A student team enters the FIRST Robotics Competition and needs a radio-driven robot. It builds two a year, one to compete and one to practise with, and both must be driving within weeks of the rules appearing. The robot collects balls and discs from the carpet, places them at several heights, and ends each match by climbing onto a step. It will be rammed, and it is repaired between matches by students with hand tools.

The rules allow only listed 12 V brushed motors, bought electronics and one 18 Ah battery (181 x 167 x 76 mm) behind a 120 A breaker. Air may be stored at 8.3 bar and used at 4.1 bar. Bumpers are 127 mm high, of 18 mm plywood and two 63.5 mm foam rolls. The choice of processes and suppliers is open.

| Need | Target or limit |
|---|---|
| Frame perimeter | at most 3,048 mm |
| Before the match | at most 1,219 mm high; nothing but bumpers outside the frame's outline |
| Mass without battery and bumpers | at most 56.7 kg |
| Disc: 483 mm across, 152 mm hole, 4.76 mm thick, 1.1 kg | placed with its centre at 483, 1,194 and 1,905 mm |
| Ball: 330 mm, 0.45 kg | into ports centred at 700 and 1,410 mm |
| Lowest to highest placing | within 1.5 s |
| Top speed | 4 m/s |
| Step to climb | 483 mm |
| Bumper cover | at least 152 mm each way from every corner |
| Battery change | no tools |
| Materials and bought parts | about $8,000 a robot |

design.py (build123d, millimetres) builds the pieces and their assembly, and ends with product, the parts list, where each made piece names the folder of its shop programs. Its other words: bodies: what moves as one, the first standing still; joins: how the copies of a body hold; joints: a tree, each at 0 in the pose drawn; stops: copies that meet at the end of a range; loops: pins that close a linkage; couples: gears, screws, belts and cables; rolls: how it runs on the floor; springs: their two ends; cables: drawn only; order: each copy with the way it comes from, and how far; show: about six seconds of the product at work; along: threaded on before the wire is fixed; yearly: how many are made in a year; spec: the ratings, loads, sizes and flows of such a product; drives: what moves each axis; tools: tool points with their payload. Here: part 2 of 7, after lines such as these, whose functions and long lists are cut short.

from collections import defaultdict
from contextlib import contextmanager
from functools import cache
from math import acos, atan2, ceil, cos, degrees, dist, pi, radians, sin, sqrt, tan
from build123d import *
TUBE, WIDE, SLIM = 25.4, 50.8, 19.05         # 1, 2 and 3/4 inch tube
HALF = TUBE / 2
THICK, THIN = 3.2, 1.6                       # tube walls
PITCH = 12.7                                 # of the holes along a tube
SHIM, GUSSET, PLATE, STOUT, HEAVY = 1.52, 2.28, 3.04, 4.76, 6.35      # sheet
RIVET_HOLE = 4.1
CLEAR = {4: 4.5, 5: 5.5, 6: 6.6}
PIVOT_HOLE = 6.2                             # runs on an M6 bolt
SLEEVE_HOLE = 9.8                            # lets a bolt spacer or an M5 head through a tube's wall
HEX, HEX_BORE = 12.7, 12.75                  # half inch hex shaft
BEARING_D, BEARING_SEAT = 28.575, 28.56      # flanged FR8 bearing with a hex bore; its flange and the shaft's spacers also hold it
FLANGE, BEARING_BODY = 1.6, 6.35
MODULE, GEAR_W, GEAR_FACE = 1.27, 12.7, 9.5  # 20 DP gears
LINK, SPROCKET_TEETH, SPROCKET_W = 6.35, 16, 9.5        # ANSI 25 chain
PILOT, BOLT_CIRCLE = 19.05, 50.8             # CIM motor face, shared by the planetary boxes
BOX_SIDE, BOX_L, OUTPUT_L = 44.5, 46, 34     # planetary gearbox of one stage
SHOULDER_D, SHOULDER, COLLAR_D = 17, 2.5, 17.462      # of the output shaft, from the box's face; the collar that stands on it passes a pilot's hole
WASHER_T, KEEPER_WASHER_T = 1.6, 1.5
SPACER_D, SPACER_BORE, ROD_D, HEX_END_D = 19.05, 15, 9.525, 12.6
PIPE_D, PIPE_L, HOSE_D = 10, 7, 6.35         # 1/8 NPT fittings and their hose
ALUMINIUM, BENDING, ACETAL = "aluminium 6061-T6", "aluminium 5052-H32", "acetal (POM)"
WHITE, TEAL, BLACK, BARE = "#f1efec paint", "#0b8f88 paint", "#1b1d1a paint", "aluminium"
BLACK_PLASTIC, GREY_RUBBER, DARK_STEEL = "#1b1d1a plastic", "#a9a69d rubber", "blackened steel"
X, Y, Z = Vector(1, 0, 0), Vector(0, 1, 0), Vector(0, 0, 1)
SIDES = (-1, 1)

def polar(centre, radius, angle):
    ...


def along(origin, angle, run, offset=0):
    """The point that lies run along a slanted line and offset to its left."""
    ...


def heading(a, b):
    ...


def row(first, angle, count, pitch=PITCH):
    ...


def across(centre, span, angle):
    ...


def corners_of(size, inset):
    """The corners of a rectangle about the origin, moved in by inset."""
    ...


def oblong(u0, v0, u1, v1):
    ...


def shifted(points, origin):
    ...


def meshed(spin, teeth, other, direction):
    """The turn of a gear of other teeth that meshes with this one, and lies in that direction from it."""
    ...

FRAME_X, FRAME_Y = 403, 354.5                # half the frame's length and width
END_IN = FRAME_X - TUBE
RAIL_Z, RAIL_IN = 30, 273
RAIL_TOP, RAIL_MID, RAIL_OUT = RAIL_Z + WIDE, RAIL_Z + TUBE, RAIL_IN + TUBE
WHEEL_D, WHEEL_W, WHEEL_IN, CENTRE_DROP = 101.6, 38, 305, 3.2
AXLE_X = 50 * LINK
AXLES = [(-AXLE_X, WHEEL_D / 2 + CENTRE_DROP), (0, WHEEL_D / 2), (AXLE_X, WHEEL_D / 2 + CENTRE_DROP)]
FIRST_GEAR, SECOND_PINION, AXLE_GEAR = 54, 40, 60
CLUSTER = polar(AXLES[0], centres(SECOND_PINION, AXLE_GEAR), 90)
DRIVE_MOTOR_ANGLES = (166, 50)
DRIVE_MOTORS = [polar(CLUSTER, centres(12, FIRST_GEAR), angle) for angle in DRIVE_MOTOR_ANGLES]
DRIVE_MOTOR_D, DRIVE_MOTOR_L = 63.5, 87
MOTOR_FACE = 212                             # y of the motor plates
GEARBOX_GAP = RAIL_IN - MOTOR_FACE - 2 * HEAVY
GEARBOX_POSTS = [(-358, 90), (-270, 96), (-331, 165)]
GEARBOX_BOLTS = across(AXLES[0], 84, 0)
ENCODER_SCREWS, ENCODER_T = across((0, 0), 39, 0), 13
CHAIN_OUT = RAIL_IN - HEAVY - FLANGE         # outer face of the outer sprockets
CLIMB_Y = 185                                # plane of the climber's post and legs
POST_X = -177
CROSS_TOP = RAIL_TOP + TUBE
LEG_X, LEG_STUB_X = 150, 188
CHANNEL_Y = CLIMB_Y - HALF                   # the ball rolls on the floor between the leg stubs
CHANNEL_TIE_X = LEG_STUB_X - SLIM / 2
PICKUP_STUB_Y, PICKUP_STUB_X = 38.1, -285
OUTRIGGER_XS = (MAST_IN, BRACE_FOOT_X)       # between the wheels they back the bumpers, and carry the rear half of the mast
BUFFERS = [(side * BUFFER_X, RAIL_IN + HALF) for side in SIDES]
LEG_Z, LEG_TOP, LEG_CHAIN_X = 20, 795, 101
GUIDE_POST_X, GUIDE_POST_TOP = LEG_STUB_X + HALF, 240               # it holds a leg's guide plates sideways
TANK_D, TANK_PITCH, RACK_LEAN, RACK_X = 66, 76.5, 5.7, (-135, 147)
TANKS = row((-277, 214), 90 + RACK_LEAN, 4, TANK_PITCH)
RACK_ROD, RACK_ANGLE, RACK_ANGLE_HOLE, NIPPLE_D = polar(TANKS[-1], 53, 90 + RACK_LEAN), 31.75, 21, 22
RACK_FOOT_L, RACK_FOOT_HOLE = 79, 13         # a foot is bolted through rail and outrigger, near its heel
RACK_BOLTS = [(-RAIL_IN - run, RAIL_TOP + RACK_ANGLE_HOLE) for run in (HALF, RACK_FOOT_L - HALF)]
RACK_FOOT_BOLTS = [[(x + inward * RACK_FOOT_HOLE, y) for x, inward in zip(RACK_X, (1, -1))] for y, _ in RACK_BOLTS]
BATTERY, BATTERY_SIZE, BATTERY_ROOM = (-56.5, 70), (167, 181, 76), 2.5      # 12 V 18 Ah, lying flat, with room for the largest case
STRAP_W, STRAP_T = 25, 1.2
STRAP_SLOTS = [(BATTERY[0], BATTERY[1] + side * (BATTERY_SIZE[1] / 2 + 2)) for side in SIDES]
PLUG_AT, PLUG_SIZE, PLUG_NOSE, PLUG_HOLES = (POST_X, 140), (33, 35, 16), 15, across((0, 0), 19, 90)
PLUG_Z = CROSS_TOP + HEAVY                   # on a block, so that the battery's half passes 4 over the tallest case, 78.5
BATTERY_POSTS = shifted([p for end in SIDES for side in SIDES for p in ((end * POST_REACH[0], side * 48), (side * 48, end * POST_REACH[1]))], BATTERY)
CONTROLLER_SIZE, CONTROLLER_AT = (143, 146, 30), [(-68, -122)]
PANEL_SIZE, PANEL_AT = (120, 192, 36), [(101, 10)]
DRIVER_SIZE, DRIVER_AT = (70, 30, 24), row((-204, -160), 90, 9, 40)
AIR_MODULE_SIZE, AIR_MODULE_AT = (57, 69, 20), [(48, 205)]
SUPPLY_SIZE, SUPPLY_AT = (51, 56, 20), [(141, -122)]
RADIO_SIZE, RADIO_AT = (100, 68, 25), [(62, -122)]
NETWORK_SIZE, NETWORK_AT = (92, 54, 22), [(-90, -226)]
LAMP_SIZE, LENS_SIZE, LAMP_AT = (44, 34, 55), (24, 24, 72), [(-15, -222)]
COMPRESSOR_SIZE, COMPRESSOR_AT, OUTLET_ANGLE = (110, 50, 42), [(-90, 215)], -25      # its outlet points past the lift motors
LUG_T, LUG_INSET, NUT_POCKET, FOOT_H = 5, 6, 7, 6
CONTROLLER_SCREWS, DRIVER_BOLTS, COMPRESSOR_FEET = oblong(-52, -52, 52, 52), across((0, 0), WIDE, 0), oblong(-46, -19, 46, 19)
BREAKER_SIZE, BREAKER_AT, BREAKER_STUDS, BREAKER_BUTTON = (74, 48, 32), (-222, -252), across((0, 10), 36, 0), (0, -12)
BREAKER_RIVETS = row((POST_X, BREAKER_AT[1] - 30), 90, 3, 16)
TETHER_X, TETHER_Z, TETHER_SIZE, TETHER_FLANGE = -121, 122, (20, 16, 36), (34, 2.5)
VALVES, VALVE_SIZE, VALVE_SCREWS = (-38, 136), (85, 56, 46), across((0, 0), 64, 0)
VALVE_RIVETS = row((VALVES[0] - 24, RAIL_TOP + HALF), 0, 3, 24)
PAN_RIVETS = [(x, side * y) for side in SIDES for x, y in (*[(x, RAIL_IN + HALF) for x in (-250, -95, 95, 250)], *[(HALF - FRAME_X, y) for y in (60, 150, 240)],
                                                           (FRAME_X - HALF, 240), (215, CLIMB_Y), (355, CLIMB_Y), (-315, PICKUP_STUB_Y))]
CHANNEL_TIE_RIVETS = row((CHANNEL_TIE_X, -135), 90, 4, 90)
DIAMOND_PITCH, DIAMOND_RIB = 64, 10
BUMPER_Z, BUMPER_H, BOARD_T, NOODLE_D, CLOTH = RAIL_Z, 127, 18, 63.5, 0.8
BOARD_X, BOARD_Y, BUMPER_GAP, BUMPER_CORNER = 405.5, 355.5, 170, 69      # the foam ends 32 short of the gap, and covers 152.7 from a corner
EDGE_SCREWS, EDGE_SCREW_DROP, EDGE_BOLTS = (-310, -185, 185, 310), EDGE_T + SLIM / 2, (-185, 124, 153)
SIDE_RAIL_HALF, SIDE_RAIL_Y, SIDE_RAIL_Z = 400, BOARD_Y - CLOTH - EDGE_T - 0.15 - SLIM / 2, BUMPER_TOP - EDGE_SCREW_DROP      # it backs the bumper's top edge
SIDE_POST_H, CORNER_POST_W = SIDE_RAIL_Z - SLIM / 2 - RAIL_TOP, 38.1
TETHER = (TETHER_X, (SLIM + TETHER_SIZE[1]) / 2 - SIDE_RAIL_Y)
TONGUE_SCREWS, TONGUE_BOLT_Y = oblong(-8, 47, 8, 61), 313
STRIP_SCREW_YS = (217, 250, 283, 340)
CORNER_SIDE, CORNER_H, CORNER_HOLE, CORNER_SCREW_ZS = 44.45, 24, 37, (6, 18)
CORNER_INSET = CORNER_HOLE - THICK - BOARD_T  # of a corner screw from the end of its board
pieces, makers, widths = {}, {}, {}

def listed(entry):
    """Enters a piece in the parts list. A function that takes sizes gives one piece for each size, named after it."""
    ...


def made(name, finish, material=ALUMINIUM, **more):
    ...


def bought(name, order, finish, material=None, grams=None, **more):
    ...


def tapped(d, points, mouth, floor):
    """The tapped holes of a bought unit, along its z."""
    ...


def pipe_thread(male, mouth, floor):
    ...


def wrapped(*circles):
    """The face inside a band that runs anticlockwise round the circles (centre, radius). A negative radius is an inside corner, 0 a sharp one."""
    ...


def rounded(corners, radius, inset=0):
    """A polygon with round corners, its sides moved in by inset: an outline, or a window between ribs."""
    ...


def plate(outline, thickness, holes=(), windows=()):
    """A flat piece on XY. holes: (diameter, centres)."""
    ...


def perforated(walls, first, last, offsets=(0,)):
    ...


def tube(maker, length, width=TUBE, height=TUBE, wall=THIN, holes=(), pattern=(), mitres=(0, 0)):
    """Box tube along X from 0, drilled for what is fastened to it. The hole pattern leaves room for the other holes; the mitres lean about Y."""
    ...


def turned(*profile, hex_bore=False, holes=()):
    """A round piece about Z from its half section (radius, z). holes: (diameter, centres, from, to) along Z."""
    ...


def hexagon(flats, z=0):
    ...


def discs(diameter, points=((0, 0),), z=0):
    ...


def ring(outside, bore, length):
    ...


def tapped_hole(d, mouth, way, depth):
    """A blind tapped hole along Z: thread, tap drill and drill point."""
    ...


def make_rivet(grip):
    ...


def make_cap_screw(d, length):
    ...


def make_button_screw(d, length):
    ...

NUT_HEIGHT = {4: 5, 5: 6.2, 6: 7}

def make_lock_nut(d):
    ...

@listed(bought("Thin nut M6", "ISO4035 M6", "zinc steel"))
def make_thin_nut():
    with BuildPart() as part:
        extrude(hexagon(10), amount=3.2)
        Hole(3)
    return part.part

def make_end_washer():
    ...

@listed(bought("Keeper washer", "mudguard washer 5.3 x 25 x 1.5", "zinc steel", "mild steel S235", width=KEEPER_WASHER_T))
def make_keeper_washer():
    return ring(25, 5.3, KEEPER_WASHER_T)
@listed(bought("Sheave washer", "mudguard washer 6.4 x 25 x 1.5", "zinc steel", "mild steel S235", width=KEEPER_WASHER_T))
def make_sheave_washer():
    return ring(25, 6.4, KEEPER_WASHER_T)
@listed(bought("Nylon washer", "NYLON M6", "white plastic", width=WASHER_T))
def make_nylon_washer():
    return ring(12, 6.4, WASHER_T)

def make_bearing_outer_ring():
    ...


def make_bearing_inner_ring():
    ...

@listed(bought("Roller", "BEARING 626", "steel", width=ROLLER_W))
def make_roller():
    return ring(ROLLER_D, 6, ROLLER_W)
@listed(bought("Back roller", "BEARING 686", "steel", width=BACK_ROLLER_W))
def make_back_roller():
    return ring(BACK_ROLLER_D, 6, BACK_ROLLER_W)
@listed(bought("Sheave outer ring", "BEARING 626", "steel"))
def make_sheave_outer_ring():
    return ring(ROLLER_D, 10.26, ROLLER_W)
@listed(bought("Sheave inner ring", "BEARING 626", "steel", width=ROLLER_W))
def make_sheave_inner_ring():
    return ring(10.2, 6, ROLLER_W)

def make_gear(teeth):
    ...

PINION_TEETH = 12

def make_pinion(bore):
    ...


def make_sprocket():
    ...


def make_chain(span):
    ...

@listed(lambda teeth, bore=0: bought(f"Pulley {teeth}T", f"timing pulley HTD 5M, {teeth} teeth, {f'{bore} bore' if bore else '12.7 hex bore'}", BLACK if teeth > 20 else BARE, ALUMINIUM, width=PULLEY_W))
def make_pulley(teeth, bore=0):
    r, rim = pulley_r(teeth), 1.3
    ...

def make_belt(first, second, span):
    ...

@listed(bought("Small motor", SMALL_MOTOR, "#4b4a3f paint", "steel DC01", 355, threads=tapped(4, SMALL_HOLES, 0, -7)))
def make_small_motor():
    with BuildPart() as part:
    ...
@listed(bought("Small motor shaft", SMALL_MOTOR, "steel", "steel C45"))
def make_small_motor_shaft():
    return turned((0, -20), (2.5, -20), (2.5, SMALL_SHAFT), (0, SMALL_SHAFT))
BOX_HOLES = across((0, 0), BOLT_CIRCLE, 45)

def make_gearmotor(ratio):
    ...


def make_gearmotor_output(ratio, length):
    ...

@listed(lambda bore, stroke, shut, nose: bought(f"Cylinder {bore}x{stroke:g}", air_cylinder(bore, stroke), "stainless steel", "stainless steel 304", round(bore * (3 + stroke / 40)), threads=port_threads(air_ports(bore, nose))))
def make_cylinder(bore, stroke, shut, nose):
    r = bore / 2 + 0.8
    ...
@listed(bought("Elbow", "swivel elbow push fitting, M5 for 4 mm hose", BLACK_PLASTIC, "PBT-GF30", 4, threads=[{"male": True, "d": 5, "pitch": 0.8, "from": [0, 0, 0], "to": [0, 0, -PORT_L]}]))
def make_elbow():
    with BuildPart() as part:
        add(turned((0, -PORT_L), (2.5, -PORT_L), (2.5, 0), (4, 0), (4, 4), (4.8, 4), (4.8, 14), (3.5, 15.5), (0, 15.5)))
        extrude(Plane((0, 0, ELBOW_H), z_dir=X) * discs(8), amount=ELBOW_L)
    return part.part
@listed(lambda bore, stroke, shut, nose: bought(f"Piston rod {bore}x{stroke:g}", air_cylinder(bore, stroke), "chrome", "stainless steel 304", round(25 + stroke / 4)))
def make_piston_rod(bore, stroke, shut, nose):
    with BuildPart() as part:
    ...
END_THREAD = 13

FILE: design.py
@listed(lambda length: made(f"Hex shaft {length:g}", "black anodised aluminium", "aluminium 7075-T6"))
def make_hex_shaft(length):
    with BuildPart() as part:
        extrude(hexagon(HEX), amount=length)
        r = HEX_END_D / 2
        add(turned((0, 0), (r, 0), (r + 1.5, 1.5), (r + 1.5, length - 1.5), (r, length), (0, length)), mode=Mode.INTERSECT)
        for mouth, way in ((0, 1), (length, -1)):
            add(tapped_hole(6, mouth, way, END_THREAD), mode=Mode.SUBTRACT)
    return part.part


@listed(lambda length: made(f"Shaft spacer {length:g}", "#d9d8e4 plastic" if length > 60 else BLACK_PLASTIC, ACETAL, width=length))
def make_shaft_spacer(length):
    return ring(SPACER_D, SPACER_BORE, length)


@listed(lambda length: made(f"Output collar {length:g}", BARE, width=length))
def make_output_collar(length):
    return ring(COLLAR_D, SPACER_BORE, length)


@listed(lambda length: made(f"Bolt spacer {length:g}", BARE, width=length))
def make_bolt_spacer(length):
    return ring(ROD_D, PIVOT_HOLE, length)


def standoff_thread(d):
    return 4 if d < 9 else 5 if d < 12 else 6


def tapped_rod(d, length):
    with BuildPart() as part:
        extrude(discs(d), amount=length)
        for mouth, way in ((0, 1), (length, -1)):
            add(tapped_hole(standoff_thread(d), mouth, way, END_THREAD), mode=Mode.SUBTRACT)
    return part.part


@listed(lambda d, length, finish: made(f"Standoff {d:.0f}x{length:g}", finish))
def make_standoff(d, length, finish):
    return tapped_rod(d, length)


# ---------------------------------------------------------------- placing and order of assembly
places, bodies, elbows, fasteners = defaultdict(list), defaultdict(list, frame=[]), defaultdict(list), []
joins, joints, couples, loops, stops, springs, drives, wheels, cables = ([] for _ in range(9))
benches = [[]]


def line_y(centre, spin=0):
    """Places on an axis along y through (x, z): at(y, way) has its z toward way."""
    return lambda y, way: Plane((centre[0], y, centre[1]), (cos(radians(spin)), 0, sin(radians(spin))), (0, way, 0)).location


def line_x(centre, spin=0):
    return lambda x, way: Plane((x, *centre), (0, cos(radians(spin)), sin(radians(spin))), (way, 0, 0)).location


def line_z(centre, spin=0):
    return lambda z, way: Plane((*centre, z), (cos(radians(spin)), sin(radians(spin)), 0), (0, 0, way)).location


def sideways(y, side, thickness, origin=(0, 0), angle=0):
    """Place of a plate drawn in (x, z) that lies against the plane y, on that side of it."""
    return line_y(origin, angle)(y + thickness * (side > 0), -1)


def crosswise(x, side, thickness, origin=(0, 0)):
    """Place of a plate drawn in (y, z) that lies against the plane x, on that side of it."""
    return line_x(origin)(x - thickness * (side < 0), 1)


def running(start, direction, up):
    return Plane(start, direction, up).location


def copy(piece, body, place):
    places[piece].append(place)
    bodies[body].append(f"{piece}-{len(places[piece])}")
    return bodies[body][-1]


def step(names, way, travel=40):
    """way: where the copies come from; a list of straight moves; or the word for a chain or cord."""
    how = {"in_place": way} if isinstance(way, str) else {"path": [list(move) for move in way]} if isinstance(way, list) else {"from": list(way), "travel": travel}
    benches[-1].append({"put": names, **how})


def put(piece, body, place, way=None, travel=30):
    name = copy(piece, body, place)
    step([name], Plane(place).z_dir if way is None else way, travel)
    return name


@contextmanager
def bench(name, way, travel=50):
    """What is put inside is built aside, and then goes in as one."""
    benches.append([])
    yield
    steps = benches.pop()
    benches[-1].append({"group": name, "steps": steps})
    step(["@" + name], way, travel)


def weld(first, *others):
    joins.extend([first, other, "weld"] for other in others)


def rivets(body, heads, grip):
    fasteners.extend((head, grip, RIVET_HOLE) for head in heads)
    step([copy(make_rivet.name(round(grip, 2)), body, head) for head in heads], Plane(heads[0]).z_dir, grip + 5)


def screws(body, heads, d, length, kind=make_button_screw, hole=None, travel=None, way=None):
    # Screws in tapped holes are set with thread locker, which is not listed as a join
    fasteners.extend((head, length, hole or CLEAR[d]) for head in heads)
    names = [copy(kind.name(d, length), body, head) for head in heads]
    step(names, way or Plane(heads[0]).z_dir, travel or length + 1)
    return names


def bolts(body, heads, d, grip, kind=make_button_screw, hole=None, travel=None, pocket=0, beyond=()):
    """Screws of the next stock length through grip, with lock nuts, drawn only snug across a hollow tube; these may lie in a pocket. beyond: the nuts' further way out."""
    length = next(size for size in (10, 12, 16, *range(20, 125, 5)) if size >= grip + NUT_HEIGHT[d] - 0.5)
    names = screws(body, heads, d, length, kind, hole, travel)
    way, off = -Plane(heads[0]).z_dir, length - grip + 1 + pocket
    step([copy(make_lock_nut.name(d), body, head * Pos(0, 0, -grip) * Rot(180, 0, 0)) for head in heads], [way * off, *beyond] if beyond else way, off)
    return names


def stack(body, place, *items, spacer=make_shaft_spacer, way=None, travel=20):
    """Slides pieces on, one behind the other, from place along its z; a number is a spacer of that length. Gives their names."""
    names, z = [], 0
    for item in items:
        piece = item if isinstance(item, str) else spacer.name(round(item, 2))
        names.append(put(piece, body, place * Pos(0, 0, z), way, travel))
        z += widths[piece]
    return names


def end_screw(body, place):
    """Washer and screw at a shaft's end, set with thread locker; the hexagon carries the torque."""
    put(make_end_washer.name(), body, place, travel=5)
    screws(body, [place * Pos(0, 0, WASHER_T)], 6, 12)


def hex_shaft(body, place, length, way=None):
    return put(make_hex_shaft.name(round(length, 2)), body, place, way, length)


def bearing(body, seat, turning, place, travel=10):
    """A hex bearing whose flange lies on seat at place."""
    rings = [copy(make_bearing_outer_ring.name(), body, place), copy(make_bearing_inner_ring.name(), turning, place)]
    step(rings, Plane(place).z_dir, travel)
    joins.append([rings[0], seat, "press"])


def hinge(name, on, place, span=None, axis=None, **more):
    """A joint through the origin of place, about Y unless an axis is given, which moves the body of its name."""
    joints.append({"name": name, "type": "hinge", "on": on, "moves": name, "at": list(place.position), "axis": list(Y if axis is None else axis), **({"range": span} if span else {}), **more})


def slide(name, on, point, axis, span, **more):
    joints.append({"name": name, "type": "slide", "on": on, "moves": name, "at": list(point), "axis": list(axis), "range": span, **more})


def geared(follower, driver, ratio, between):
    couples.append({"follows": follower, "drive": driver, "ratio": ratio, "between": between})


def chained(body, follower, driver, wheels, line, start, end, level):
    """An endless chain from the sprocket at start to that at end, its middle at level on their axes."""
    chain = put(make_chain.name(round(dist(start, end), 2)), body, line(start, heading(start, end))(level, 1), "opened")
    couples.append({"follows": follower, "drive": driver, "between": wheels, "belt": chain})
    return chain


def belted(body, follower, driver, wheels, teeth, start, end, y):
    belt = put(make_belt.name(*teeth, round(dist(start, end), 2)), body, line_y(start, heading(start, end))(y, 1), "wound")
    couples.append({"follows": follower, "drive": driver, "between": wheels, "belt": belt})


def motor(case, shaft, body, turning, place, turned_place=None, way=None):
    """A motor whose face lies at place; it comes from behind."""
    parts = [copy(case, body, place), copy(shaft, turning, turned_place or place)]
    step(parts, -Plane(place).z_dir if way is None else way)
    return parts


def planetary(ratio, body, turning, place, through, length=OUTPUT_L, spin=0, way=None, screw_way=None):
    """A gear motor screwed to a plate or a tube's wall that is through thick."""
    parts = motor(make_gearmotor.name(ratio), make_gearmotor_output.name(ratio, round(length, 2)), body, turning, place, place * Rot(0, 0, spin), way)
    screws(body, [place * Pos(*p, through) for p in BOX_HOLES], 5, 12 if through < 5 else 16, way=screw_way)
    return parts


def on_output(body, face, reach, *items, way=None):
    """Wheels on a gear motor's shaft, from reach beyond its face. The end screw clamps them, through a collar, against the shaft's shoulder."""
    return stack(body, face * Pos(0, 0, SHOULDER), make_output_collar.name(round(reach - SHOULDER, 2)), *items, way=way)


def drive(joint, parts, rated, peak, speed, **more):
    drives.append({"joint": joint, "by": parts, "rated": rated, "peak": peak, "speed": speed, **more})


# ---------------------------------------------------------------- chassis and drive
END_RAIL_FIRST_HOLE, END_RAIL_ROWS = FRAME_Y - 26 * PITCH, (-1.5 * PITCH, 1.5 * PITCH)


@listed(made("Front rail", WHITE))
def make_front_rail():
    first, last = END_RAIL_FIRST_HOLE, 2 * FRAME_Y - END_RAIL_FIRST_HOLE
    return tube(make_front_rail, 2 * FRAME_Y, TUBE, WIDE, THICK, pattern=perforated(["+y"], first, last, END_RAIL_ROWS) + perforated(["+z"], first, last))


@listed(made("Back rail", WHITE))
def make_back_rail():
    length = FRAME_Y - CHANNEL_Y
    return tube(make_back_rail, length, TUBE, WIDE, THICK, pattern=perforated(["+y"], END_RAIL_FIRST_HOLE, length - PITCH, END_RAIL_ROWS))


@listed(made("Channel tie", WHITE))
def make_channel_tie():
    return tube(make_channel_tie, 2 * (CLIMB_Y + HALF), SLIM, SLIM)


def drive_rail(maker):
    return tube(maker, 2 * END_IN, TUBE, WIDE, THICK, [(wall, END_IN + x, z - RAIL_MID, BEARING_SEAT) for wall in ("+y", "-y") for x, z in AXLES])


@listed(made("Near rail", WHITE))
def make_near_rail():
    return drive_rail(make_near_rail)


@listed(made("Far rail", WHITE))
def make_far_rail():
    return drive_rail(make_far_rail)


@listed(made("Cross tube", WHITE))
def make_cross_tube():
    return tube(make_cross_tube, 2 * RAIL_OUT, wall=THICK)


@listed(made("Leg stub", WHITE))
def make_leg_stub():
    return tube(make_leg_stub, END_IN - LEG_STUB_X, TUBE, WIDE, THICK)


@listed(made("Pickup stub", WHITE))
def make_pickup_stub():
    return tube(make_pickup_stub, END_IN + PICKUP_STUB_X, TUBE, WIDE, THICK)


@listed(made("Outrigger", WHITE))
def make_outrigger():
    return tube(make_outrigger, FRAME_Y - RAIL_OUT, WIDE, WIDE, THICK)


@listed(made("Guide post", WHITE))
def make_guide_post():
    return tube(make_guide_post, GUIDE_POST_TOP - RAIL_TOP, wall=THICK)


@listed(made("Side rail", WHITE))
def make_side_rail():
    return tube(make_side_rail, 2 * SIDE_RAIL_HALF, SLIM, SLIM, holes=[("+y", SIDE_RAIL_HALF + x, 0, SLEEVE_HOLE) for x in EDGE_SCREWS])      # they take the heads of the bumper's screws


@listed(made("Side post", WHITE))
def make_side_post():
    return tube(make_side_post, SIDE_POST_H, TUBE, WIDE, THICK)


@listed(made("Corner post", WHITE))
def make_corner_post():
    return tube(make_corner_post, SIDE_POST_H + SLIM, CORNER_POST_W, SLIM, THICK)


def drive_motor_holes(motor_at, angle):
    return across(motor_at, BOLT_CIRCLE, angle + 90)


@listed(made("Drive motor plate", TEAL))
def make_drive_motor_plate():
    low, high = DRIVE_MOTORS
    outline = wrapped((AXLES[0], 23), (GEARBOX_POSTS[1], 9), (high, 32), (low, 34))
    motor_holes = [hole for pair in zip(DRIVE_MOTORS, DRIVE_MOTOR_ANGLES) for hole in drive_motor_holes(*pair)]
    return plate(outline, HEAVY, [(4, shifted(ENCODER_SCREWS, AXLES[0])), (BEARING_SEAT, [AXLES[0], CLUSTER]), (PILOT + 0.3, DRIVE_MOTORS), (CLEAR[5], motor_holes + GEARBOX_POSTS)])


@listed(made("Drive rail plate", TEAL))
def make_drive_rail_plate():
    front, back, top = GEARBOX_POSTS
    outline = wrapped((GEARBOX_BOLTS[1], 9), (AXLES[0], 20), (GEARBOX_BOLTS[0], 9), (back, 8), (top, 7), (front, 8))
    return plate(outline, HEAVY, [(BEARING_SEAT, [CLUSTER]), (21, AXLES[:1]), (5, GEARBOX_BOLTS), (CLEAR[5], GEARBOX_POSTS)], [rounded([front, (AXLES[0][0], 76), back, (CLUSTER[0], 102)], 2, 4)])


DRIVE_MOTOR = "DC motor Mini CIM, 12 V, 215 W, 5840 rpm, 1.41 N m at stall"
DRIVE_MOTOR_HOLES = across((0, 0), BOLT_CIRCLE, 0)
END_CAP = 5


@listed(bought("Drive motor", DRIVE_MOTOR, "#23221d paint", "steel DC01", 925, threads=tapped(5, DRIVE_MOTOR_HOLES, 0, -12)))
def make_drive_motor():
    r, back = DRIVE_MOTOR_D / 2, END_CAP - DRIVE_MOTOR_L
    return turned((0, back), (r, back), (r, 0), (PILOT / 2, 0), (PILOT / 2, 2.5), (4.03, 2.5), (4.03, -30), (0, -30), holes=[(5, DRIVE_MOTOR_HOLES, -12, 0)])


@listed(bought("Drive motor end cap", DRIVE_MOTOR, BARE, "aluminium A380", 30))
def make_drive_motor_end_cap():
    r, back = DRIVE_MOTOR_D / 2, -DRIVE_MOTOR_L
    return turned((0, back - 3), (10, back - 3), (12, back), (r - 1, back), (r, back + 1), (r, back + END_CAP), (0, back + END_CAP))


@listed(bought("Drive motor shaft", DRIVE_MOTOR, "steel", "steel C45"))
def make_drive_motor_shaft():
    return turned((0, -30), (4, -30), (4, 31), (0, 31))


@listed(bought("Drive wheel", "traction wheel 101.6 x 38, rubber tread, 12.7 hex bore", "#3a3b38 rubber", "PP", 250, width=WHEEL_W))
def make_drive_wheel():
    r = WHEEL_D / 2
    return turned((0, 0), (13, 0), (15, 12), (36, 12), (38, 0), (r - 2, 0), (r, 3), (r, WHEEL_W - 3), (r - 2, WHEEL_W), (38, WHEEL_W), (36, WHEEL_W - 12), (15, WHEEL_W - 12), (13, WHEEL_W), (0, WHEEL_W), hex_bore=True)


@listed(bought("Axle encoder", "magnetic shaft encoder, 4096 counts, 5 V 20 mA", BLACK_PLASTIC, "ABS"))
def make_axle_encoder():
    with BuildPart() as part:
        extrude(rounded(oblong(-24, -18, 24, 18), 6), amount=ENCODER_T, dir=Z)
        extrude(discs(32), amount=ENCODER_T - 2.5, mode=Mode.SUBTRACT)
        with Locations(*ENCODER_SCREWS):
            Hole(CLEAR[4] / 2)
    return part.part


@listed(bought("Magnet screw", "encoder screw M6 x 12, with a diametric magnet 6 x 2.5 set in its hexagon head", "nickel", "stainless steel 304",
               threads=[{"male": True, "d": 6, "pitch": 1, "from": [0, 0, 0], "to": [0, 0, -12]}]))
def make_magnet_screw():
    with BuildPart() as part:        # its magnet turns 1.3 from the encoder's chip
        extrude(discs(6), amount=-12)
        extrude(hexagon(10), amount=5)
        extrude(discs(6), amount=6)
    return part.part


def weld_chassis():
    # TIG fillets all round; the frame is powder coated afterwards.
    front = put(make_front_rail.name(), "frame", running((HALF - FRAME_X, -FRAME_Y, RAIL_MID), Y, Z), -X)
    rails = [put(maker.name(), "frame", running((-END_IN, s * (RAIL_IN + HALF), RAIL_MID), X, Z), Z) for s, maker in zip(SIDES, (make_near_rail, make_far_rail))]
    weld(front, *rails, *[put(make_pickup_stub.name(), "frame", running((-END_IN, s * PICKUP_STUB_Y, RAIL_MID), X, Z), Z) for s in SIDES])
    stubs = []
    for s, rail in zip(SIDES, rails):
        back = put(make_back_rail.name(), "frame", running((FRAME_X - HALF, s * FRAME_Y, RAIL_MID), -s * Y, s * Z), X)
        stubs.append(put(make_leg_stub.name(), "frame", running((LEG_STUB_X, s * CLIMB_Y, RAIL_MID), X, Z), Z))
        weld(back, rail, stubs[-1])
        weld(stubs[-1], put(make_guide_post.name(), "frame", running((GUIDE_POST_X, s * CLIMB_Y, RAIL_TOP), Z, X), Z))
        outriggers = [put(make_outrigger.name(), "frame", running((end * x, s * RAIL_OUT, RAIL_MID), s * Y, Z), s * Y) for x in OUTRIGGER_XS for end in SIDES]
        weld(rail, *outriggers)
        posts = []
        for end, outrigger, end_rail in zip(SIDES, outriggers[2:], (front, back)):
            posts.append(put(make_side_post.name(), "frame", running((end * OUTRIGGER_XS[1], s * (SIDE_RAIL_Y + SLIM / 2 - HALF), RAIL_TOP), Z, X), Z))
            weld(outrigger, posts[-1])
            posts.append(put(make_corner_post.name(), "frame", running((end * (SIDE_RAIL_HALF - SLIM / 2), s * (SIDE_RAIL_Y - (SLIM + CORNER_POST_W) / 2), RAIL_TOP), Z, X), Z))
            weld(end_rail, posts[-1])
        weld(put(make_side_rail.name(), "frame", running((-s * SIDE_RAIL_HALF, s * SIDE_RAIL_Y, SIDE_RAIL_Z), s * X, Z), Z), *posts)
    weld(put(make_channel_tie.name(), "frame", running((CHANNEL_TIE_X, -CLIMB_Y - HALF, RAIL_Z + SLIM / 2), Y, Z), -X), *stubs)
    weld(put(make_cross_tube.name(), "frame", running((POST_X, -RAIL_OUT, RAIL_TOP + HALF), Y, Z), Z), *rails)


def rail_screws(points, s):
    """Screws into a tapped plate on a drive rail's inner face: their heads pass the outer wall and clamp the inner one."""
    fasteners.extend((line_y(p)(s * RAIL_OUT, s), THICK, SLEEVE_HOLE) for p in points)
    screws("frame", [line_y(p)(s * (RAIL_IN + THICK), s) for p in points], 5, 10, travel=TUBE + 10)


def fit_drive(s):
    side, rail = ("near", "Near rail-1") if s < 0 else ("far", "Far rail-1")
    axles = axles_of(s)
    cluster, inside = f"{side} cluster", MOTOR_FACE + HEAVY
    cluster_spin = meshed(0, AXLE_GEAR, SECOND_PINION, 90)
    front_line, cluster_line = line_y(AXLES[0]), line_y(CLUSTER, cluster_spin)
    second_stage = CHAIN_OUT - SPROCKET_W - GEAR_W
    wheel_out = WHEEL_IN + WHEEL_W
    with bench(f"{side} gearbox", [-s * Y * 5, X * 30 + Z * 40, Z * 160]):
        motor_plate = put(make_drive_motor_plate.name(), "frame", sideways(s * MOTOR_FACE, s, HEAVY))
        bearing("frame", motor_plate, axles[0], front_line(s * MOTOR_FACE, -s))
        bearing("frame", motor_plate, cluster, cluster_line(s * inside, s))
        motors, pinions = [], []
        for k, (centre, angle) in enumerate(zip(DRIVE_MOTORS, DRIVE_MOTOR_ANGLES), 1):
            rotor, line = f"{side} motor {k}", line_y(centre, meshed(cluster_spin, FIRST_GEAR, PINION_TEETH, angle))
            face = line_y(centre, angle + 90)(s * MOTOR_FACE, s)
            motors.append([copy(make_drive_motor.name(), "frame", face), copy(make_drive_motor_shaft.name(), rotor, face)])
            step(motors[-1] + [copy(make_drive_motor_end_cap.name(), "frame", face)], -s * Y)
            screws("frame", [face * Pos(*p, HEAVY) for p in DRIVE_MOTOR_HOLES], 5, 16, make_cap_screw)
            pinions.append(put(make_pinion.name(8), rotor, line(s * (second_stage - (GEAR_W + GEAR_FACE) / 2), s)))
            joins.append([pinions[-1], motors[-1][1], "press"])      # the shaft's 2 mm key and its clip are left out
            hinge(rotor, "frame", face)
        hex_shaft(cluster, cluster_line(s * MOTOR_FACE, s), RAIL_IN - MOTOR_FACE)
        end_screw(cluster, cluster_line(s * MOTOR_FACE, -s))
        _, first, second, _ = stack(cluster, cluster_line(s * (inside + FLANGE), s), second_stage - GEAR_W - inside - FLANGE, make_gear.name(FIRST_GEAR), make_gear.name(SECOND_PINION), SPROCKET_W)
        _, final, front_sprocket = stack(axles[0], front_line(s * inside, s), second_stage - inside, make_gear.name(AXLE_GEAR), make_sprocket.name())
        for post in GEARBOX_POSTS:
            put(make_standoff.name(ROD_D, round(GEARBOX_GAP, 2), TEAL), "frame", line_y(post)(s * inside, s))
        screws("frame", [line_y(post)(s * MOTOR_FACE, -s) for post in GEARBOX_POSTS], 5, 16)
        with bench(f"{side} rail plate", s * Y):
            rail_plate = put(make_drive_rail_plate.name(), "frame", sideways(s * RAIL_IN, -s, HEAVY))
            bearing("frame", rail_plate, cluster, cluster_line(s * (RAIL_IN - HEAVY), -s))
        screws("frame", [line_y(post)(s * RAIL_IN, s) for post in GEARBOX_POSTS], 5, 16)
        end_screw(cluster, cluster_line(s * RAIL_IN, s))
    rail_screws(GEARBOX_BOLTS, s)
    stack(axles[0], front_line(s * CHAIN_OUT, s), RAIL_OUT - BEARING_BODY - CHAIN_OUT)
    sprockets = [[front_sprocket]]
    for axle, centre, inner in zip(axles, AXLES, (MOTOR_FACE - FLANGE, CHAIN_OUT - 2 * SPROCKET_W, CHAIN_OUT - 2 * SPROCKET_W)):
        line = line_y(centre)
        bearing("frame", rail, axle, line(s * RAIL_OUT, s))
        if axle != axles[0]:
            bearing("frame", rail, axle, line(s * RAIL_IN, -s), 20)
        hex_shaft(axle, line(s * inner, s), wheel_out - inner)
        if axle != axles[0]:
            sprockets.append(stack(axle, line(s * (RAIL_IN - FLANGE), -s), HEAVY, make_sprocket.name() if axle == axles[1] else SPROCKET_W, make_sprocket.name(), travel=28)[1:])
        if axle == axles[0]:
            stack(axle, line(s * inner, -s), make_end_washer.name(), make_magnet_screw.name(), travel=13)
        else:
            end_screw(axle, line(s * inner, -s))
        hinge(axle, "frame", line(s * RAIL_OUT, s))
    under_motors = [-s * Y * 21, X * 92, Z * 200]
    put(make_axle_encoder.name(), "frame", front_line(s * MOTOR_FACE, -s), under_motors)
    screws("frame", [line_y(p)(s * (MOTOR_FACE - ENCODER_T), -s) for p in shifted(ENCODER_SCREWS, AXLES[0])], 4, 20, way=under_motors)
    chained("frame", axles[1], axles[0], [sprockets[1][0], sprockets[0][0]], line_y, AXLES[0], AXLES[1], s * (CHAIN_OUT - SPROCKET_W / 2))
    chained("frame", axles[2], axles[1], [sprockets[2][1], sprockets[1][1]], line_y, AXLES[1], AXLES[2], s * (CHAIN_OUT - 1.5 * SPROCKET_W))
    hinge(cluster, "frame", cluster_line(s * inside, s))
    geared(cluster, axles[0], -AXLE_GEAR / SECOND_PINION, [second, final])
    for k, pinion in enumerate(pinions, 1):
        geared(f"{side} motor {k}", cluster, -FIRST_GEAR / PINION_TEETH, [pinion, first])
    drive(axles[0], motors[0], 7.7, 18, 5190)


def axles_of(side):
    return [f"{'near' if side < 0 else 'far'} {which} wheel" for which in ("front", "centre", "back")]


def fit_wheels():
    for s in SIDES:
        for axle, centre in zip(axles_of(s), AXLES):
            _, tyre = stack(axle, line_y(centre)(s * (RAIL_OUT + FLANGE), s), WHEEL_IN - RAIL_OUT - FLANGE, make_drive_wheel.name(), travel=50)
            end_screw(axle, line_y(centre)(s * (WHEEL_IN + WHEEL_W), s))
            wheels.append([axle, tyre])


# ---------------------------------------------------------------- belly pan and what stands on it
def lugs(size, count=4):
    return corners_of(size, LUG_INSET)[::4 // count]


def housing(size, holes=(), corner=4, d=4):
    """The case of a bought unit, cut down to a lug round each of its fixing holes."""
    with BuildPart() as part:
        extrude(rounded(corners_of(size, 0), corner), amount=size[2], dir=Z)
        if holes:
            extrude(discs(CLEAR[d], holes), amount=LUG_T, mode=Mode.SUBTRACT)
            extrude(discs(16, holes, LUG_T), amount=size[2], mode=Mode.SUBTRACT)
    return part.part


def fitted(size, holes, *blocks, d=4):
    """A case with sockets, fuses or fins on its lid. blocks: (centres, length, width, height)."""
    with BuildPart() as part:
        add(housing(size, holes, d=d))
        for points, length, width, height in blocks:
            with Locations(*[(*p, size[2] + height / 2) for p in points]):
                Box(length, width, height)
    return part.part


@listed(bought("Main controller", "robot controller roboRIO, 12 V", "#8d9093 plastic", "ABS", 330, threads=tapped(4, CONTROLLER_SCREWS, 0, 9)))
def make_main_controller():
    with BuildPart() as part:
        add(fitted(CONTROLLER_SIZE, (), (across((0, 0), 122, 0), 9, 100, 4), ([(0, -60)], 90, 9, 4), (row((-40, 58), 0, 4, 26), 16, 16, 5), ([(0, 0)], 44, 9, 4)))
        extrude(discs(4, CONTROLLER_SCREWS), amount=9, mode=Mode.SUBTRACT)
    return part.part


TERMINAL_X, TERMINAL_YS, FUSED_OUTPUTS = 49, range(-60, 74, 19), row((-16, 88), 0, 3, 16)


@listed(bought("Distribution panel", "power distribution panel, 12 V, 8 x 40 A and 8 x 30 A with breakers and current sensing, three fused outputs", BLACK_PLASTIC, "ABS", 600))
def make_distribution_panel():
    terminals, breakers = ([(side * x, y) for side in SIDES for y in TERMINAL_YS] for x in (TERMINAL_X, 21))
    return fitted(PANEL_SIZE, lugs(PANEL_SIZE), (terminals, 18, 15, 6), (breakers, 28, 8, 16), (across((0, -84), 28, 0), 14, 14, 8), (FUSED_OUTPUTS, 12, 8, 6))


@listed(bought("Motor driver", "motor controller Talon SRX, 12 V, 60 A, 100 A peak", "#3c3e3f paint", "aluminium A380", 90))
def make_motor_driver():
    with BuildPart() as part:
        add(fitted(DRIVER_SIZE, (), (row((-16, 0), 0, 5, 8), 3, 26, 2)))
        with Locations(*DRIVER_BOLTS):
            Hole(CLEAR[4] / 2)
        for hole in DRIVER_BOLTS:
            extrude(Pos(*hole) * hexagon(7.2, DRIVER_SIZE[2]), amount=-NUT_POCKET, mode=Mode.SUBTRACT)
    return part.part


@listed(bought("Air module", "pneumatics control module, 12 V, 8 valves and compressor", BLACK_PLASTIC, "ABS", 62))
def make_air_module():
    return fitted(AIR_MODULE_SIZE, lugs(AIR_MODULE_SIZE), (across((0, 0), 42, 0), 10, 38, 4))


@listed(bought("Voltage regulator", "voltage regulator module, 12 V and 5 V, 2 A", BLACK_PLASTIC, "ABS", 51))
def make_voltage_regulator():
    return fitted(SUPPLY_SIZE, lugs(SUPPLY_SIZE), (across((0, 0), 36, 0), 10, 26, 4))


@listed(bought("Radio", "wireless bridge OM5P-AC, 12 V 1 A", "white plastic", "ABS", 150))
def make_radio():
    return housing(RADIO_SIZE, corner=12)


@listed(bought("Network switch", "Ethernet switch, five ports, 12 V 0.3 A", BLACK_PLASTIC, "ABS", 80))
def make_network_switch():
    return housing(NETWORK_SIZE)


@listed(bought("Tether socket", "Ethernet coupler RJ45 with a screwed flange", BLACK_PLASTIC, "ABS"))
def make_tether_socket():
    span, thickness = TETHER_FLANGE
    ears, top = across((0, 0), span, 0), TETHER_SIZE[2] + thickness
    with BuildPart() as part:
        add(housing(TETHER_SIZE, corner=1.5))
        extrude(Pos(0, 0, top) * wrapped((ears[0], 5), ((0, 0), 11), (ears[1], 5), ((0, 0), 11)), amount=thickness, dir=-Z)
        extrude(discs(5.5, ears, top), amount=2)
        with Locations((0, 0, top)):
            Box(12, 8.5, 26, mode=Mode.SUBTRACT)
    return part.part


@listed(bought("Main breaker", "main circuit breaker with stop button, 12 V 120 A", BLACK_PLASTIC, "bakelite", 130))
def make_main_breaker():
    return fitted(BREAKER_SIZE, lugs(BREAKER_SIZE, 2), d=5)


@listed(bought("Stop button", "main circuit breaker with stop button, 12 V 120 A", "#c0281e plastic", "PA6"))
def make_stop_button():
    return turned((0, 0), (4.5, 0), (4.5, 8), (3.5, 9), (0, 9))


@listed(bought("Stud boot", "main circuit breaker with stop button, 12 V 120 A", "#e2452c rubber", "rubber NR"))
def make_stud_boot():
    return turned((0, 0), (8, 0), (8, 9), (5, 13), (0, 13))

@listed(made("Breaker plate", BLACK))
def make_breaker_plate():
    length, width, _ = BREAKER_SIZE
    outline = rounded(oblong(BREAKER_AT[0] - width / 2, BREAKER_AT[1] - length / 2, POST_X + 9, BREAKER_AT[1] + length / 2), 4)
    return plate(outline, STOUT, [(RIVET_HOLE, BREAKER_RIVETS), (5, [along(BREAKER_AT, 90, *p) for p in lugs(BREAKER_SIZE, 2)])])


@listed(bought("Signal lamp", "robot signal lamp, amber, 12 V 60 mA, on its base", "#6b2410 plastic", "PC", 120))
def make_signal_lamp():
    with BuildPart() as part:
        add(housing(LAMP_SIZE, lugs(LAMP_SIZE, 2)))
        extrude(Pos(0, 0, LAMP_SIZE[2]) * rounded(corners_of(LENS_SIZE, 0), 3), amount=LENS_SIZE[2], dir=Z)
        chamfer(part.faces().sort_by(Axis.Z)[-1].edges(), 2)
        extrude(discs(7, z=LAMP_SIZE[2] + LENS_SIZE[2]), amount=2.5)
    return part.part


COMPRESSOR, COMPRESSOR_HEAD, COMPRESSOR_TOP = "air compressor Viair 90C, 12 V 10 A, 8.3 bar, with relief valve, on rubber feet", 40, 98


@listed(bought("Compressor", COMPRESSOR, "#3a382c paint", "aluminium A380", 950, threads=[pipe_thread(False, (COMPRESSOR_HEAD, 0, COMPRESSOR_TOP), (COMPRESSOR_HEAD, 0, COMPRESSOR_TOP - 9))]))
def make_compressor():
    with BuildPart() as part:
        add(housing((*COMPRESSOR_SIZE[:2], LUG_T)))
        extrude(discs(CLEAR[4], COMPRESSOR_FEET), amount=LUG_T, mode=Mode.SUBTRACT)
        add(housing((COMPRESSOR_SIZE[0], 14, COMPRESSOR_SIZE[2]), corner=2))
        with Locations((0, 0, 19)):
            Box(72, 60, 38, mode=Mode.SUBTRACT)
        with Locations((0, 0, 64)):
            Cylinder(24, 130, rotation=(0, 90, 0))
        extrude(discs(32, [(COMPRESSOR_HEAD, 0)], COMPRESSOR_TOP), amount=-30)
        extrude(discs(PIPE_D, [(COMPRESSOR_HEAD, 0)], COMPRESSOR_TOP), amount=-9, mode=Mode.SUBTRACT)
    return part.part


@listed(bought("Compressor foot", COMPRESSOR, "black rubber", "rubber NR"))
def make_compressor_foot():
    return ring(15, CLEAR[4], FOOT_H)


@listed(bought("Compressor head", COMPRESSOR, BARE, "aluminium A380", 100, threads=[pipe_thread(True, (0, 0, 0), (0, 0, -PIPE_L))]))
def make_compressor_head():
    with BuildPart() as part:
        add(turned((0, -PIPE_L), (PIPE_D / 2, -PIPE_L), (PIPE_D / 2, 0), (17, 0), (17, 8), (19.5, 8), (19.5, 30), (15, 34), (0, 34)))
        with Locations((0, 0, 23)):
            with PolarLocations(19.5, 18, 10):
                Box(8, 2.5, 24, mode=Mode.SUBTRACT)
        with Locations((38, 0, 24)):
            Cylinder(6, 50, rotation=(0, 90, 0))
    return part.part


@listed(bought("Battery", "sealed lead battery 12 V 18 Ah", "#2a2b2c plastic", "ABS", 5900))
def make_battery():
    length, width, height = BATTERY_SIZE
    with BuildPart() as part:
        extrude(Plane.YZ * rounded(oblong(-width / 2, 0, width / 2, height), 4), amount=length / 2, both=True)
        with Locations(*[(-length / 2, side * width / 2, height) for side in SIDES]):
            Box(28, 56, 56, mode=Mode.SUBTRACT)
        with Locations(*[(8 - length / 2, side * (width / 2 - 14), height - 14) for side in SIDES]):
            Box(14, 12, 3)
    return part.part


STRAP = f"webbing strap {STRAP_W} wide with a cam buckle"


@listed(bought("Battery strap", STRAP, "#1c1c1a fabric", "fabric", 20))
def make_battery_strap():
    _, width, height = BATTERY_SIZE
    loop = lambda more: wrapped(*[((side * (width / 2 - r), z + way * r), r + more) for side, z, way, r in ((-1, -PLATE, 1, 0.01), (1, -PLATE, 1, 0.01), (1, height, -1, 4), (-1, height, -1, 4))])
    with BuildPart() as part:        # round the battery, and through the belly pan
        extrude(loop(STRAP_T), amount=STRAP_W / 2, both=True)
        extrude(loop(0), amount=STRAP_W / 2, both=True, mode=Mode.SUBTRACT)
    return part.part


@listed(bought("Strap buckle", STRAP, "zinc steel", "zinc", 30))
def make_strap_buckle():
    with BuildPart() as part:
        extrude(rounded(oblong(-16, -20, 16, 20), 4), amount=7, dir=Z)
        extrude(rounded(oblong(-11, -14, 11, 8), 3), amount=10, dir=Z)
    return part.part


@listed(bought("Battery plug", "keyed battery connector Anderson SB50, a mated pair, 120 A", BLACK_PLASTIC, "PC", 40))
def make_battery_plug():
    length, width, height = PLUG_SIZE
    with BuildPart() as part:        # both halves are alike; the battery's lies upside down
        add(housing(PLUG_SIZE, corner=1.5))
        with Locations(((length + PLUG_NOSE) / 2, 0, height / 4)):
            Box(PLUG_NOSE, width - 3, height / 2)
        with Locations(*PLUG_HOLES):
            Hole(CLEAR[4] / 2)
    return part.part


@listed(made("Plug block", BARE))
def make_plug_block():
    return plate(rounded(corners_of((TUBE, PLUG_SIZE[1]), 0), 3), HEAVY, [(CLEAR[4], PLUG_HOLES)])


def at_each(spots, holes):
    return [p for spot in spots for p in shifted(holes, spot)]


LUG_UNITS = [(make_distribution_panel, PANEL_AT, lugs(PANEL_SIZE)), (make_air_module, AIR_MODULE_AT, lugs(AIR_MODULE_SIZE)), (make_voltage_regulator, SUPPLY_AT, lugs(SUPPLY_SIZE)), (make_signal_lamp, LAMP_AT, lugs(LAMP_SIZE, 2))]
TAPED_UNITS = [(make_radio, RADIO_AT), (make_network_switch, NETWORK_AT)]
UNIT_SCREWS = [p for *_, spots, holes in [*LUG_UNITS, (CONTROLLER_AT, CONTROLLER_SCREWS), (DRIVER_AT, DRIVER_BOLTS), (COMPRESSOR_AT, COMPRESSOR_FEET)] for p in at_each(spots, holes)]


@listed(made("Belly pan", BLACK))
def make_belly_pan():
    gear_slots = [oblong(-AXLE_X - 36, side * 238, -AXLE_X + 36, side * 260) for side in SIDES]
    leg_holes = [oblong(LEG_CHAIN_X - 11, side * (CLIMB_Y - 27), LEG_X + 18, side * (CLIMB_Y + 27)) for side in SIDES]
    strap_slots = [shifted(corners_of((STRAP_W + 5, 4), 0), slot) for slot in STRAP_SLOTS]
    keep = UNIT_SCREWS + RADIO_AT + NETWORK_AT + strap_slots[0] + strap_slots[1] + BATTERY_POSTS + PAN_RIVETS + [p for hole in leg_holes for p in hole + [((hole[0][0] + hole[2][0]) / 2, (hole[0][1] + hole[2][1]) / 2)]]
    half = DIAMOND_PITCH / 2
    cells = [(i * half, j * half) for i in range(-10, 5) for j in range(-6, 7) if (i + j) % 2 == 0]
    diamonds = [rounded([polar(cell, half, 90 * k) for k in range(4)], 4, DIAMOND_RIB / 2) for cell in cells if all(abs(cell[0] - x) + abs(cell[1] - y) > half + 2 for x, y in keep)]
    holes = [(RIVET_HOLE, PAN_RIVETS + CHANNEL_TIE_RIVETS), (CLEAR[4], UNIT_SCREWS), (CLEAR[5], BATTERY_POSTS + BUFFERS + RACK_FOOT_BOLTS[0])]
    far_half = [(LEG_STUB_X, CHANNEL_Y), (FRAME_X, CHANNEL_Y), (FRAME_X, RAIL_OUT), (-FRAME_X, RAIL_OUT)]
    return plate(rounded(far_half + [(x, -y) for x, y in reversed(far_half)], 3), PLATE, holes, diamonds + [rounded(cut, 4) for cut in gear_slots + leg_holes] + [rounded(slot, 1.5) for slot in strap_slots])


def under_pan(points):
    return [line_z(p)(RAIL_Z - PLATE, -1) for p in points]


def fit_pan():
    put(make_belly_pan.name(), "frame", Pos(0, 0, RAIL_Z - PLATE), -Z)
    rivets("frame", under_pan(PAN_RIVETS), PLATE + THICK)
    rivets("frame", under_pan(CHANNEL_TIE_RIVETS), PLATE + THIN)


VALVE_BANK = "valve bank, four 5/2 solenoid valves and one 5/3 with closed centre, 12 V 0.4 W, 4 mm push fittings"
VALVE_PORTS = [(u, z) for u in range(-24, 25, 12) for z in (8, 20)]


@listed(bought("Valve bank", VALVE_BANK, "#a4a6a3 paint", "aluminium A380", 480, threads=tapped(4, VALVE_SCREWS, 0, 9)))
def make_valve_bank():
    length, width, height = VALVE_SIZE
    with BuildPart() as part:
        extrude(rounded(oblong(-length / 2, -width / 2, length / 2, width / 2), 2), amount=height - 18, dir=Z)
        with Locations(*[(u, 0, height - 9) for u in range(-24, 25, 12)]):
            Box(10, width, 18)
        extrude(discs(4, VALVE_SCREWS), amount=9, mode=Mode.SUBTRACT)
    return part.part


@listed(bought("Valve fittings", VALVE_BANK, "#f0683c plastic", ACETAL))
def make_valve_fittings():
    with BuildPart() as part:
        with Locations((0, VALVE_SIZE[1] / 2 + 1, 14)):
            Box(62, 2, 24)
        with Locations(*[(u, VALVE_SIZE[1] / 2 + 4, z) for u, z in VALVE_PORTS]):
            Cylinder(5.2, 6, rotation=(90, 0, 0))
    return part.part


@listed(made("Valve plate", TEAL))
def make_valve_plate():
    outline = wrapped((VALVE_RIVETS[0], 9), (VALVE_RIVETS[-1], 9), *[(p, 4) for p in shifted([(38, 22), (-38, 22)], VALVES)])
    return plate(outline, GUSSET, [(RIVET_HOLE, VALVE_RIVETS), (CLEAR[4], shifted(VALVE_SCREWS, VALVES))])


def fit_lugged(units):
    for maker, spots, holes in units:
        put(maker.name(), "frame", Pos(*spots[0], RAIL_Z), Z, 160)
        bolts("frame", [line_z(p)(RAIL_Z + LUG_T, 1) for p in at_each(spots, holes)], 4, LUG_T + PLATE, travel=160)


def fit_compressor():
    fit_lugged(LUG_UNITS[-1:])
    base, feet = Pos(*COMPRESSOR_AT[0], RAIL_Z + FOOT_H), at_each(COMPRESSOR_AT, COMPRESSOR_FEET)
    step([copy(make_compressor.name(), "frame", base), *[copy(make_compressor_foot.name(), "frame", Pos(*foot, RAIL_Z)) for foot in feet]], Z, 160)
    for s in SIDES:
        bolts("frame", under_pan([foot for foot in feet if s * (foot[1] - COMPRESSOR_AT[0][1]) > 0]), 4, PLATE + FOOT_H + LUG_T, beyond=[s * Y * 13, Z * 160])
    put(make_compressor_head.name(), "frame", base * Pos(COMPRESSOR_HEAD, 0, COMPRESSOR_TOP) * Rot(0, 0, OUTLET_ANGLE), travel=90)


def fit_breaker():
    """Its stop button stands in the open, level with the bumper's top."""
    put(make_breaker_plate.name(), "frame", Pos(0, 0, CROSS_TOP), [-Y * 30, Z * 100])
    rivets("frame", [line_z(p)(CROSS_TOP + STOUT, 1) for p in BREAKER_RIVETS], STOUT + THICK)
    base = line_z(BREAKER_AT, 90)(CROSS_TOP + STOUT, 1)
    on_lid = [(make_stop_button, BREAKER_BUTTON), *[(make_stud_boot, stud) for stud in BREAKER_STUDS]]
    step([copy(make_main_breaker.name(), "frame", base), *[copy(maker.name(), "frame", base * Pos(*p, BREAKER_SIZE[2])) for maker, p in on_lid]], Z, 60)
    screws("frame", [base * Pos(*p, LUG_T) for p in lugs(BREAKER_SIZE, 2)], 5, 10, make_cap_screw, travel=60)


def fit_battery():
    """It is changed without tools: the plug is pulled and the buckle opened."""
    battery = put(make_battery.name(), "frame", line_z(BATTERY, 180)(RAIL_Z, 1), travel=450)
    strap = put(make_battery_strap.name(), "frame", line_x((BATTERY[1], RAIL_Z))(BATTERY[0], 1), "threaded")
    put(make_strap_buckle.name(), "frame", Pos(*BATTERY, RAIL_Z + BATTERY_SIZE[2] + STRAP_T), Z, 450)
    joins.extend([strap, tied, "tie"] for tied in (battery, "Belly pan-1"))
    length, _, height = PLUG_SIZE
    fixed = Pos(*PLUG_AT, PLUG_Z)
    put(make_plug_block.name(), "frame", Pos(*PLUG_AT, CROSS_TOP), Z, 450)
    put(make_battery_plug.name(), "frame", fixed, Z, 450)
    bolts("frame", [fixed * Pos(*p, height) for p in PLUG_HOLES], 4, height + HEAVY + TUBE, make_cap_screw, travel=450, beyond=[-X * 25, Z * 450])
    put(make_battery_plug.name(), "frame", fixed * Pos(length + PLUG_NOSE, 0, height) * Rot(0, 180, 0), [X * (PLUG_NOSE + 1), Z * 450])


def fit_electrics():
    put(make_main_controller.name(), "frame", Pos(*CONTROLLER_AT[0], RAIL_Z), Z, 160)
    screws("frame", under_pan(at_each(CONTROLLER_AT, CONTROLLER_SCREWS)), 4, 10)
    for spot in DRIVER_AT:           # they lie under the cross tube
        put(make_motor_driver.name(), "frame", Pos(*spot, RAIL_Z), [-X * 25, Z * 160])
    bolts("frame", under_pan(at_each(DRIVER_AT, DRIVER_BOLTS)), 4, PLATE + DRIVER_SIZE[2] - NUT_POCKET, pocket=NUT_POCKET, beyond=[-X * 25, Z * 160])
    fit_lugged(LUG_UNITS[:-1])
    for maker, spots in TAPED_UNITS:  # these have no fixing holes, and stand on foam tape
        joins.append([put(maker.name(), "frame", Pos(*spots[0], RAIL_Z), Z, 160), "Belly pan-1", "glue"])
    for post in BATTERY_POSTS:
        put(make_standoff.name(ROD_D, round(GEARBOX_GAP, 2), TEAL), "frame", Pos(*post, RAIL_Z))
    screws("frame", under_pan(BATTERY_POSTS), 5, 12)
    face = POST_X - HALF
    put(make_valve_plate.name(), "frame", crosswise(face, -1, GUSSET), -X, 20)
    rivets("frame", [line_x(p)(face - GUSSET, -1) for p in VALVE_RIVETS], GUSSET + THICK)
    step([copy(maker.name(), "frame", line_x(VALVES)(face, 1)) for maker in (make_valve_bank, make_valve_fittings)], Z)
    screws("frame", [line_x(p)(face - GUSSET, -1) for p in shifted(VALVE_SCREWS, VALVES)], 4, 10)


# ---------------------------------------------------------------- air tanks
TANK, TANK_L = "air tank Clippard AVT-PP-35, 0.57 litre, 8.6 bar", RACK_X[1] - RACK_X[0]


NECK = 7


@listed(bought("Air tank", TANK, "#1d1e16 plastic", "PP", 290, threads=[pipe_thread(False, (0, 0, z + way * NECK), (0, 0, z - way * 2)) for z, way in ((0, -1), (TANK_L, 1))]))
def make_air_tank():
    r, neck = TANK_D / 2, NIPPLE_D / 2
    end = [(0, 2), (PIPE_D / 2, 2), (PIPE_D / 2, -NECK), (neck, -NECK), (neck, 0.1), (18, 0.1), (27, 4), (32, 11), (r + 0.6, 18), (r + 0.6, 22), (r, 23)]
    with BuildPart() as part:
        add(turned(*end, *[(radius, TANK_L - z) for radius, z in reversed(end)]))
        with Locations((0, 0, TANK_L / 2)):
            with PolarLocations(r, 4, 45):
                Box(2, 2, TANK_L - 50)
    return part.part


@listed(bought("Tank fitting", "push fitting 1/8 NPT for 6.35 hose", "white plastic", ACETAL, threads=[pipe_thread(True, (0, 0, 0), (0, 0, -PIPE_L))]))
def make_tank_fitting():
    return turned((2, -PIPE_L), (PIPE_D / 2, -PIPE_L), (PIPE_D / 2, 0), (7, 0), (7, 3), (5.5, 3), (5.5, 6), (HOSE_D / 2, 6), (HOSE_D / 2, 1), (2, 1))


@listed(made("Rack plate", "#a5a49d paint"))
def make_rack_plate():
    (inner, _), (outer, level) = RACK_BOLTS
    foot = [((outer + 3, level + 33), -22), ((outer - 3, level), 8), ((outer - 6, RAIL_TOP + 5), 5), ((inner + 19, RAIL_TOP + 5), 5)]
    outline = wrapped(*foot, (TANKS[0], 37), (TANKS[-1], 37), (RACK_ROD, 9), (TANKS[-1], 37))
    return plate(outline, STOUT, [(NIPPLE_D + 0.3, TANKS), (CLEAR[5], RACK_BOLTS + [RACK_ROD])])


def angle_bar(width, height, wall, length, holes):
    """Angle along Z, its corner on the axis and its legs along X and Y. holes: (diameter, point, direction)."""
    with BuildPart() as part:
        with BuildSketch():
            Polygon((0, 0), (width, 0), (width, wall), (wall, wall), (wall, height), (0, height), align=None)
        extrude(amount=length)
        for diameter, point, direction in holes:
            with Locations(Plane(point, z_dir=direction)):
                Cylinder(diameter / 2, 3 * wall, mode=Mode.SUBTRACT)
    return part.part


@listed(made("Rack foot", BARE))
def make_rack_foot():
    zs = (HALF, RACK_FOOT_L - HALF)
    return angle_bar(RACK_ANGLE, RACK_ANGLE, STOUT, RACK_FOOT_L, [(CLEAR[5], (RACK_FOOT_HOLE, 0, z), Y) for z in zs] + [(CLEAR[5], (0, RACK_ANGLE_HOLE, z), X) for z in zs])


def fit_tanks():
    for x, inward in zip(RACK_X, (1, -1)):
        put(make_rack_foot.name(), "frame", Plane((x, -RAIL_IN - RACK_FOOT_L * (inward < 0), RAIL_TOP), inward * X, -inward * Y).location, Z, 10)
    for points, pan in zip(RACK_FOOT_BOLTS, (PLATE, 0)):
        bolts("frame", [line_z(p)(RAIL_Z - pan, -1) for p in points], 5, pan + WIDE + STOUT, make_cap_screw)
    with bench("tank rack", [Y * 20, Z * 60]):
        put(make_rack_plate.name(), "frame", crosswise(RACK_X[0], -1, STOUT))
        for tank in TANKS:
            put(make_air_tank.name(), "frame", line_x(tank)(RACK_X[0], 1))
        put(make_standoff.name(11.112, TANK_L, BLACK), "frame", line_x(RACK_ROD)(RACK_X[0], 1))
        put(make_rack_plate.name(), "frame", crosswise(RACK_X[1], 1, STOUT), X)
        for x, out in zip(RACK_X, SIDES):
            screws("frame", [line_x(RACK_ROD)(x + out * STOUT, out)], 5, 16, make_cap_screw)
            step([copy(make_tank_fitting.name(), "frame", line_x(tank)(x + out * NECK, out)) for tank in TANKS], out * X, 10)
    for x, out in zip(RACK_X, SIDES):
        bolts("frame", [line_x(p)(x - out * STOUT, -out) for p in RACK_BOLTS], 5, 2 * STOUT)
    joins.append([put(make_tether_socket.name(), "frame", Pos(*TETHER, TETHER_Z), Z, 40), "Side rail-1", "glue"])


# ---------------------------------------------------------------- bumper
SCREW_PILOT, CLOTH_COLOUR = 2.8, "#17c3b8 fabric"


@listed(lambda length: bought(f"Board screw 4x{length}", f"pan-head wood screw 4 x {length}", "zinc steel", "cold-heading steel C10C", threads=[{"male": True, "d": 4, "pitch": -1.8, "from": [0, 0, 0], "to": [0, 0, -length]}]))
def make_board_screw(length):
    return turned((0, -length), (2, 4 - length), (2, 0), (3.8, 0), (3.8, 1.4), (2.4, 2.6), (0, 2.6))


def corner_pilots(*ends):
    return [(u, z - CORNER_H / 2) for u in ends for z in CORNER_SCREW_ZS]


def board(length, pilots, nose=1):
    """A backing board on XY, about its middle; nose is the radius at its first end."""
    corners = [((sx * (length / 2 - r), sy * (BUMPER_H / 2 - r)), r) for sx, sy, r in ((-1, -1, nose), (1, -1, 1), (1, 1, 1), (-1, 1, nose))]
    return plate(wrapped(*corners), BOARD_T, [(SCREW_PILOT, pilots)])


STUB_L, BUMPER_MID = BOARD_Y - BUMPER_GAP - CLOTH, BUMPER_Z + BUMPER_H / 2
EDGE_SCREW_V = BUMPER_H / 2 - EDGE_SCREW_DROP
BACK_SCREWS = [(x, EDGE_SCREW_V) for x in EDGE_SCREWS] + [p for side in SIDES for p in shifted(TONGUE_SCREWS, (side * OUTRIGGER_XS[1], -BUMPER_MID))]      # about the middle of a side board


@listed(made("Side board", "#2a2b27 paint", "plywood"))
def make_side_board():
    return board(2 * BOARD_X, corner_pilots(CORNER_INSET - BOARD_X, BOARD_X - CORNER_INSET) + BACK_SCREWS)


@listed(made("Stub board", "#2a2b27 paint", "plywood"))
def make_stub_board():
    return board(STUB_L, corner_pilots(STUB_L / 2 - CORNER_INSET) + [(y - BOARD_Y + STUB_L / 2, EDGE_SCREW_V) for y in STRIP_SCREW_YS], NOODLE_D / 2)


@listed(made("Bumper corner", BARE))
def make_bumper_corner():
    return angle_bar(CORNER_SIDE, CORNER_SIDE, THICK, CORNER_H, [hole for z in CORNER_SCREW_ZS for hole in ((CLEAR[4], (CORNER_HOLE, 0, z), Y), (CLEAR[4], (0, CORNER_HOLE, z), X))])


EDGE_HALF, EDGE_HOLE = SIDE_RAIL_HALF, BOARD_Y - CLOTH - SIDE_RAIL_Y
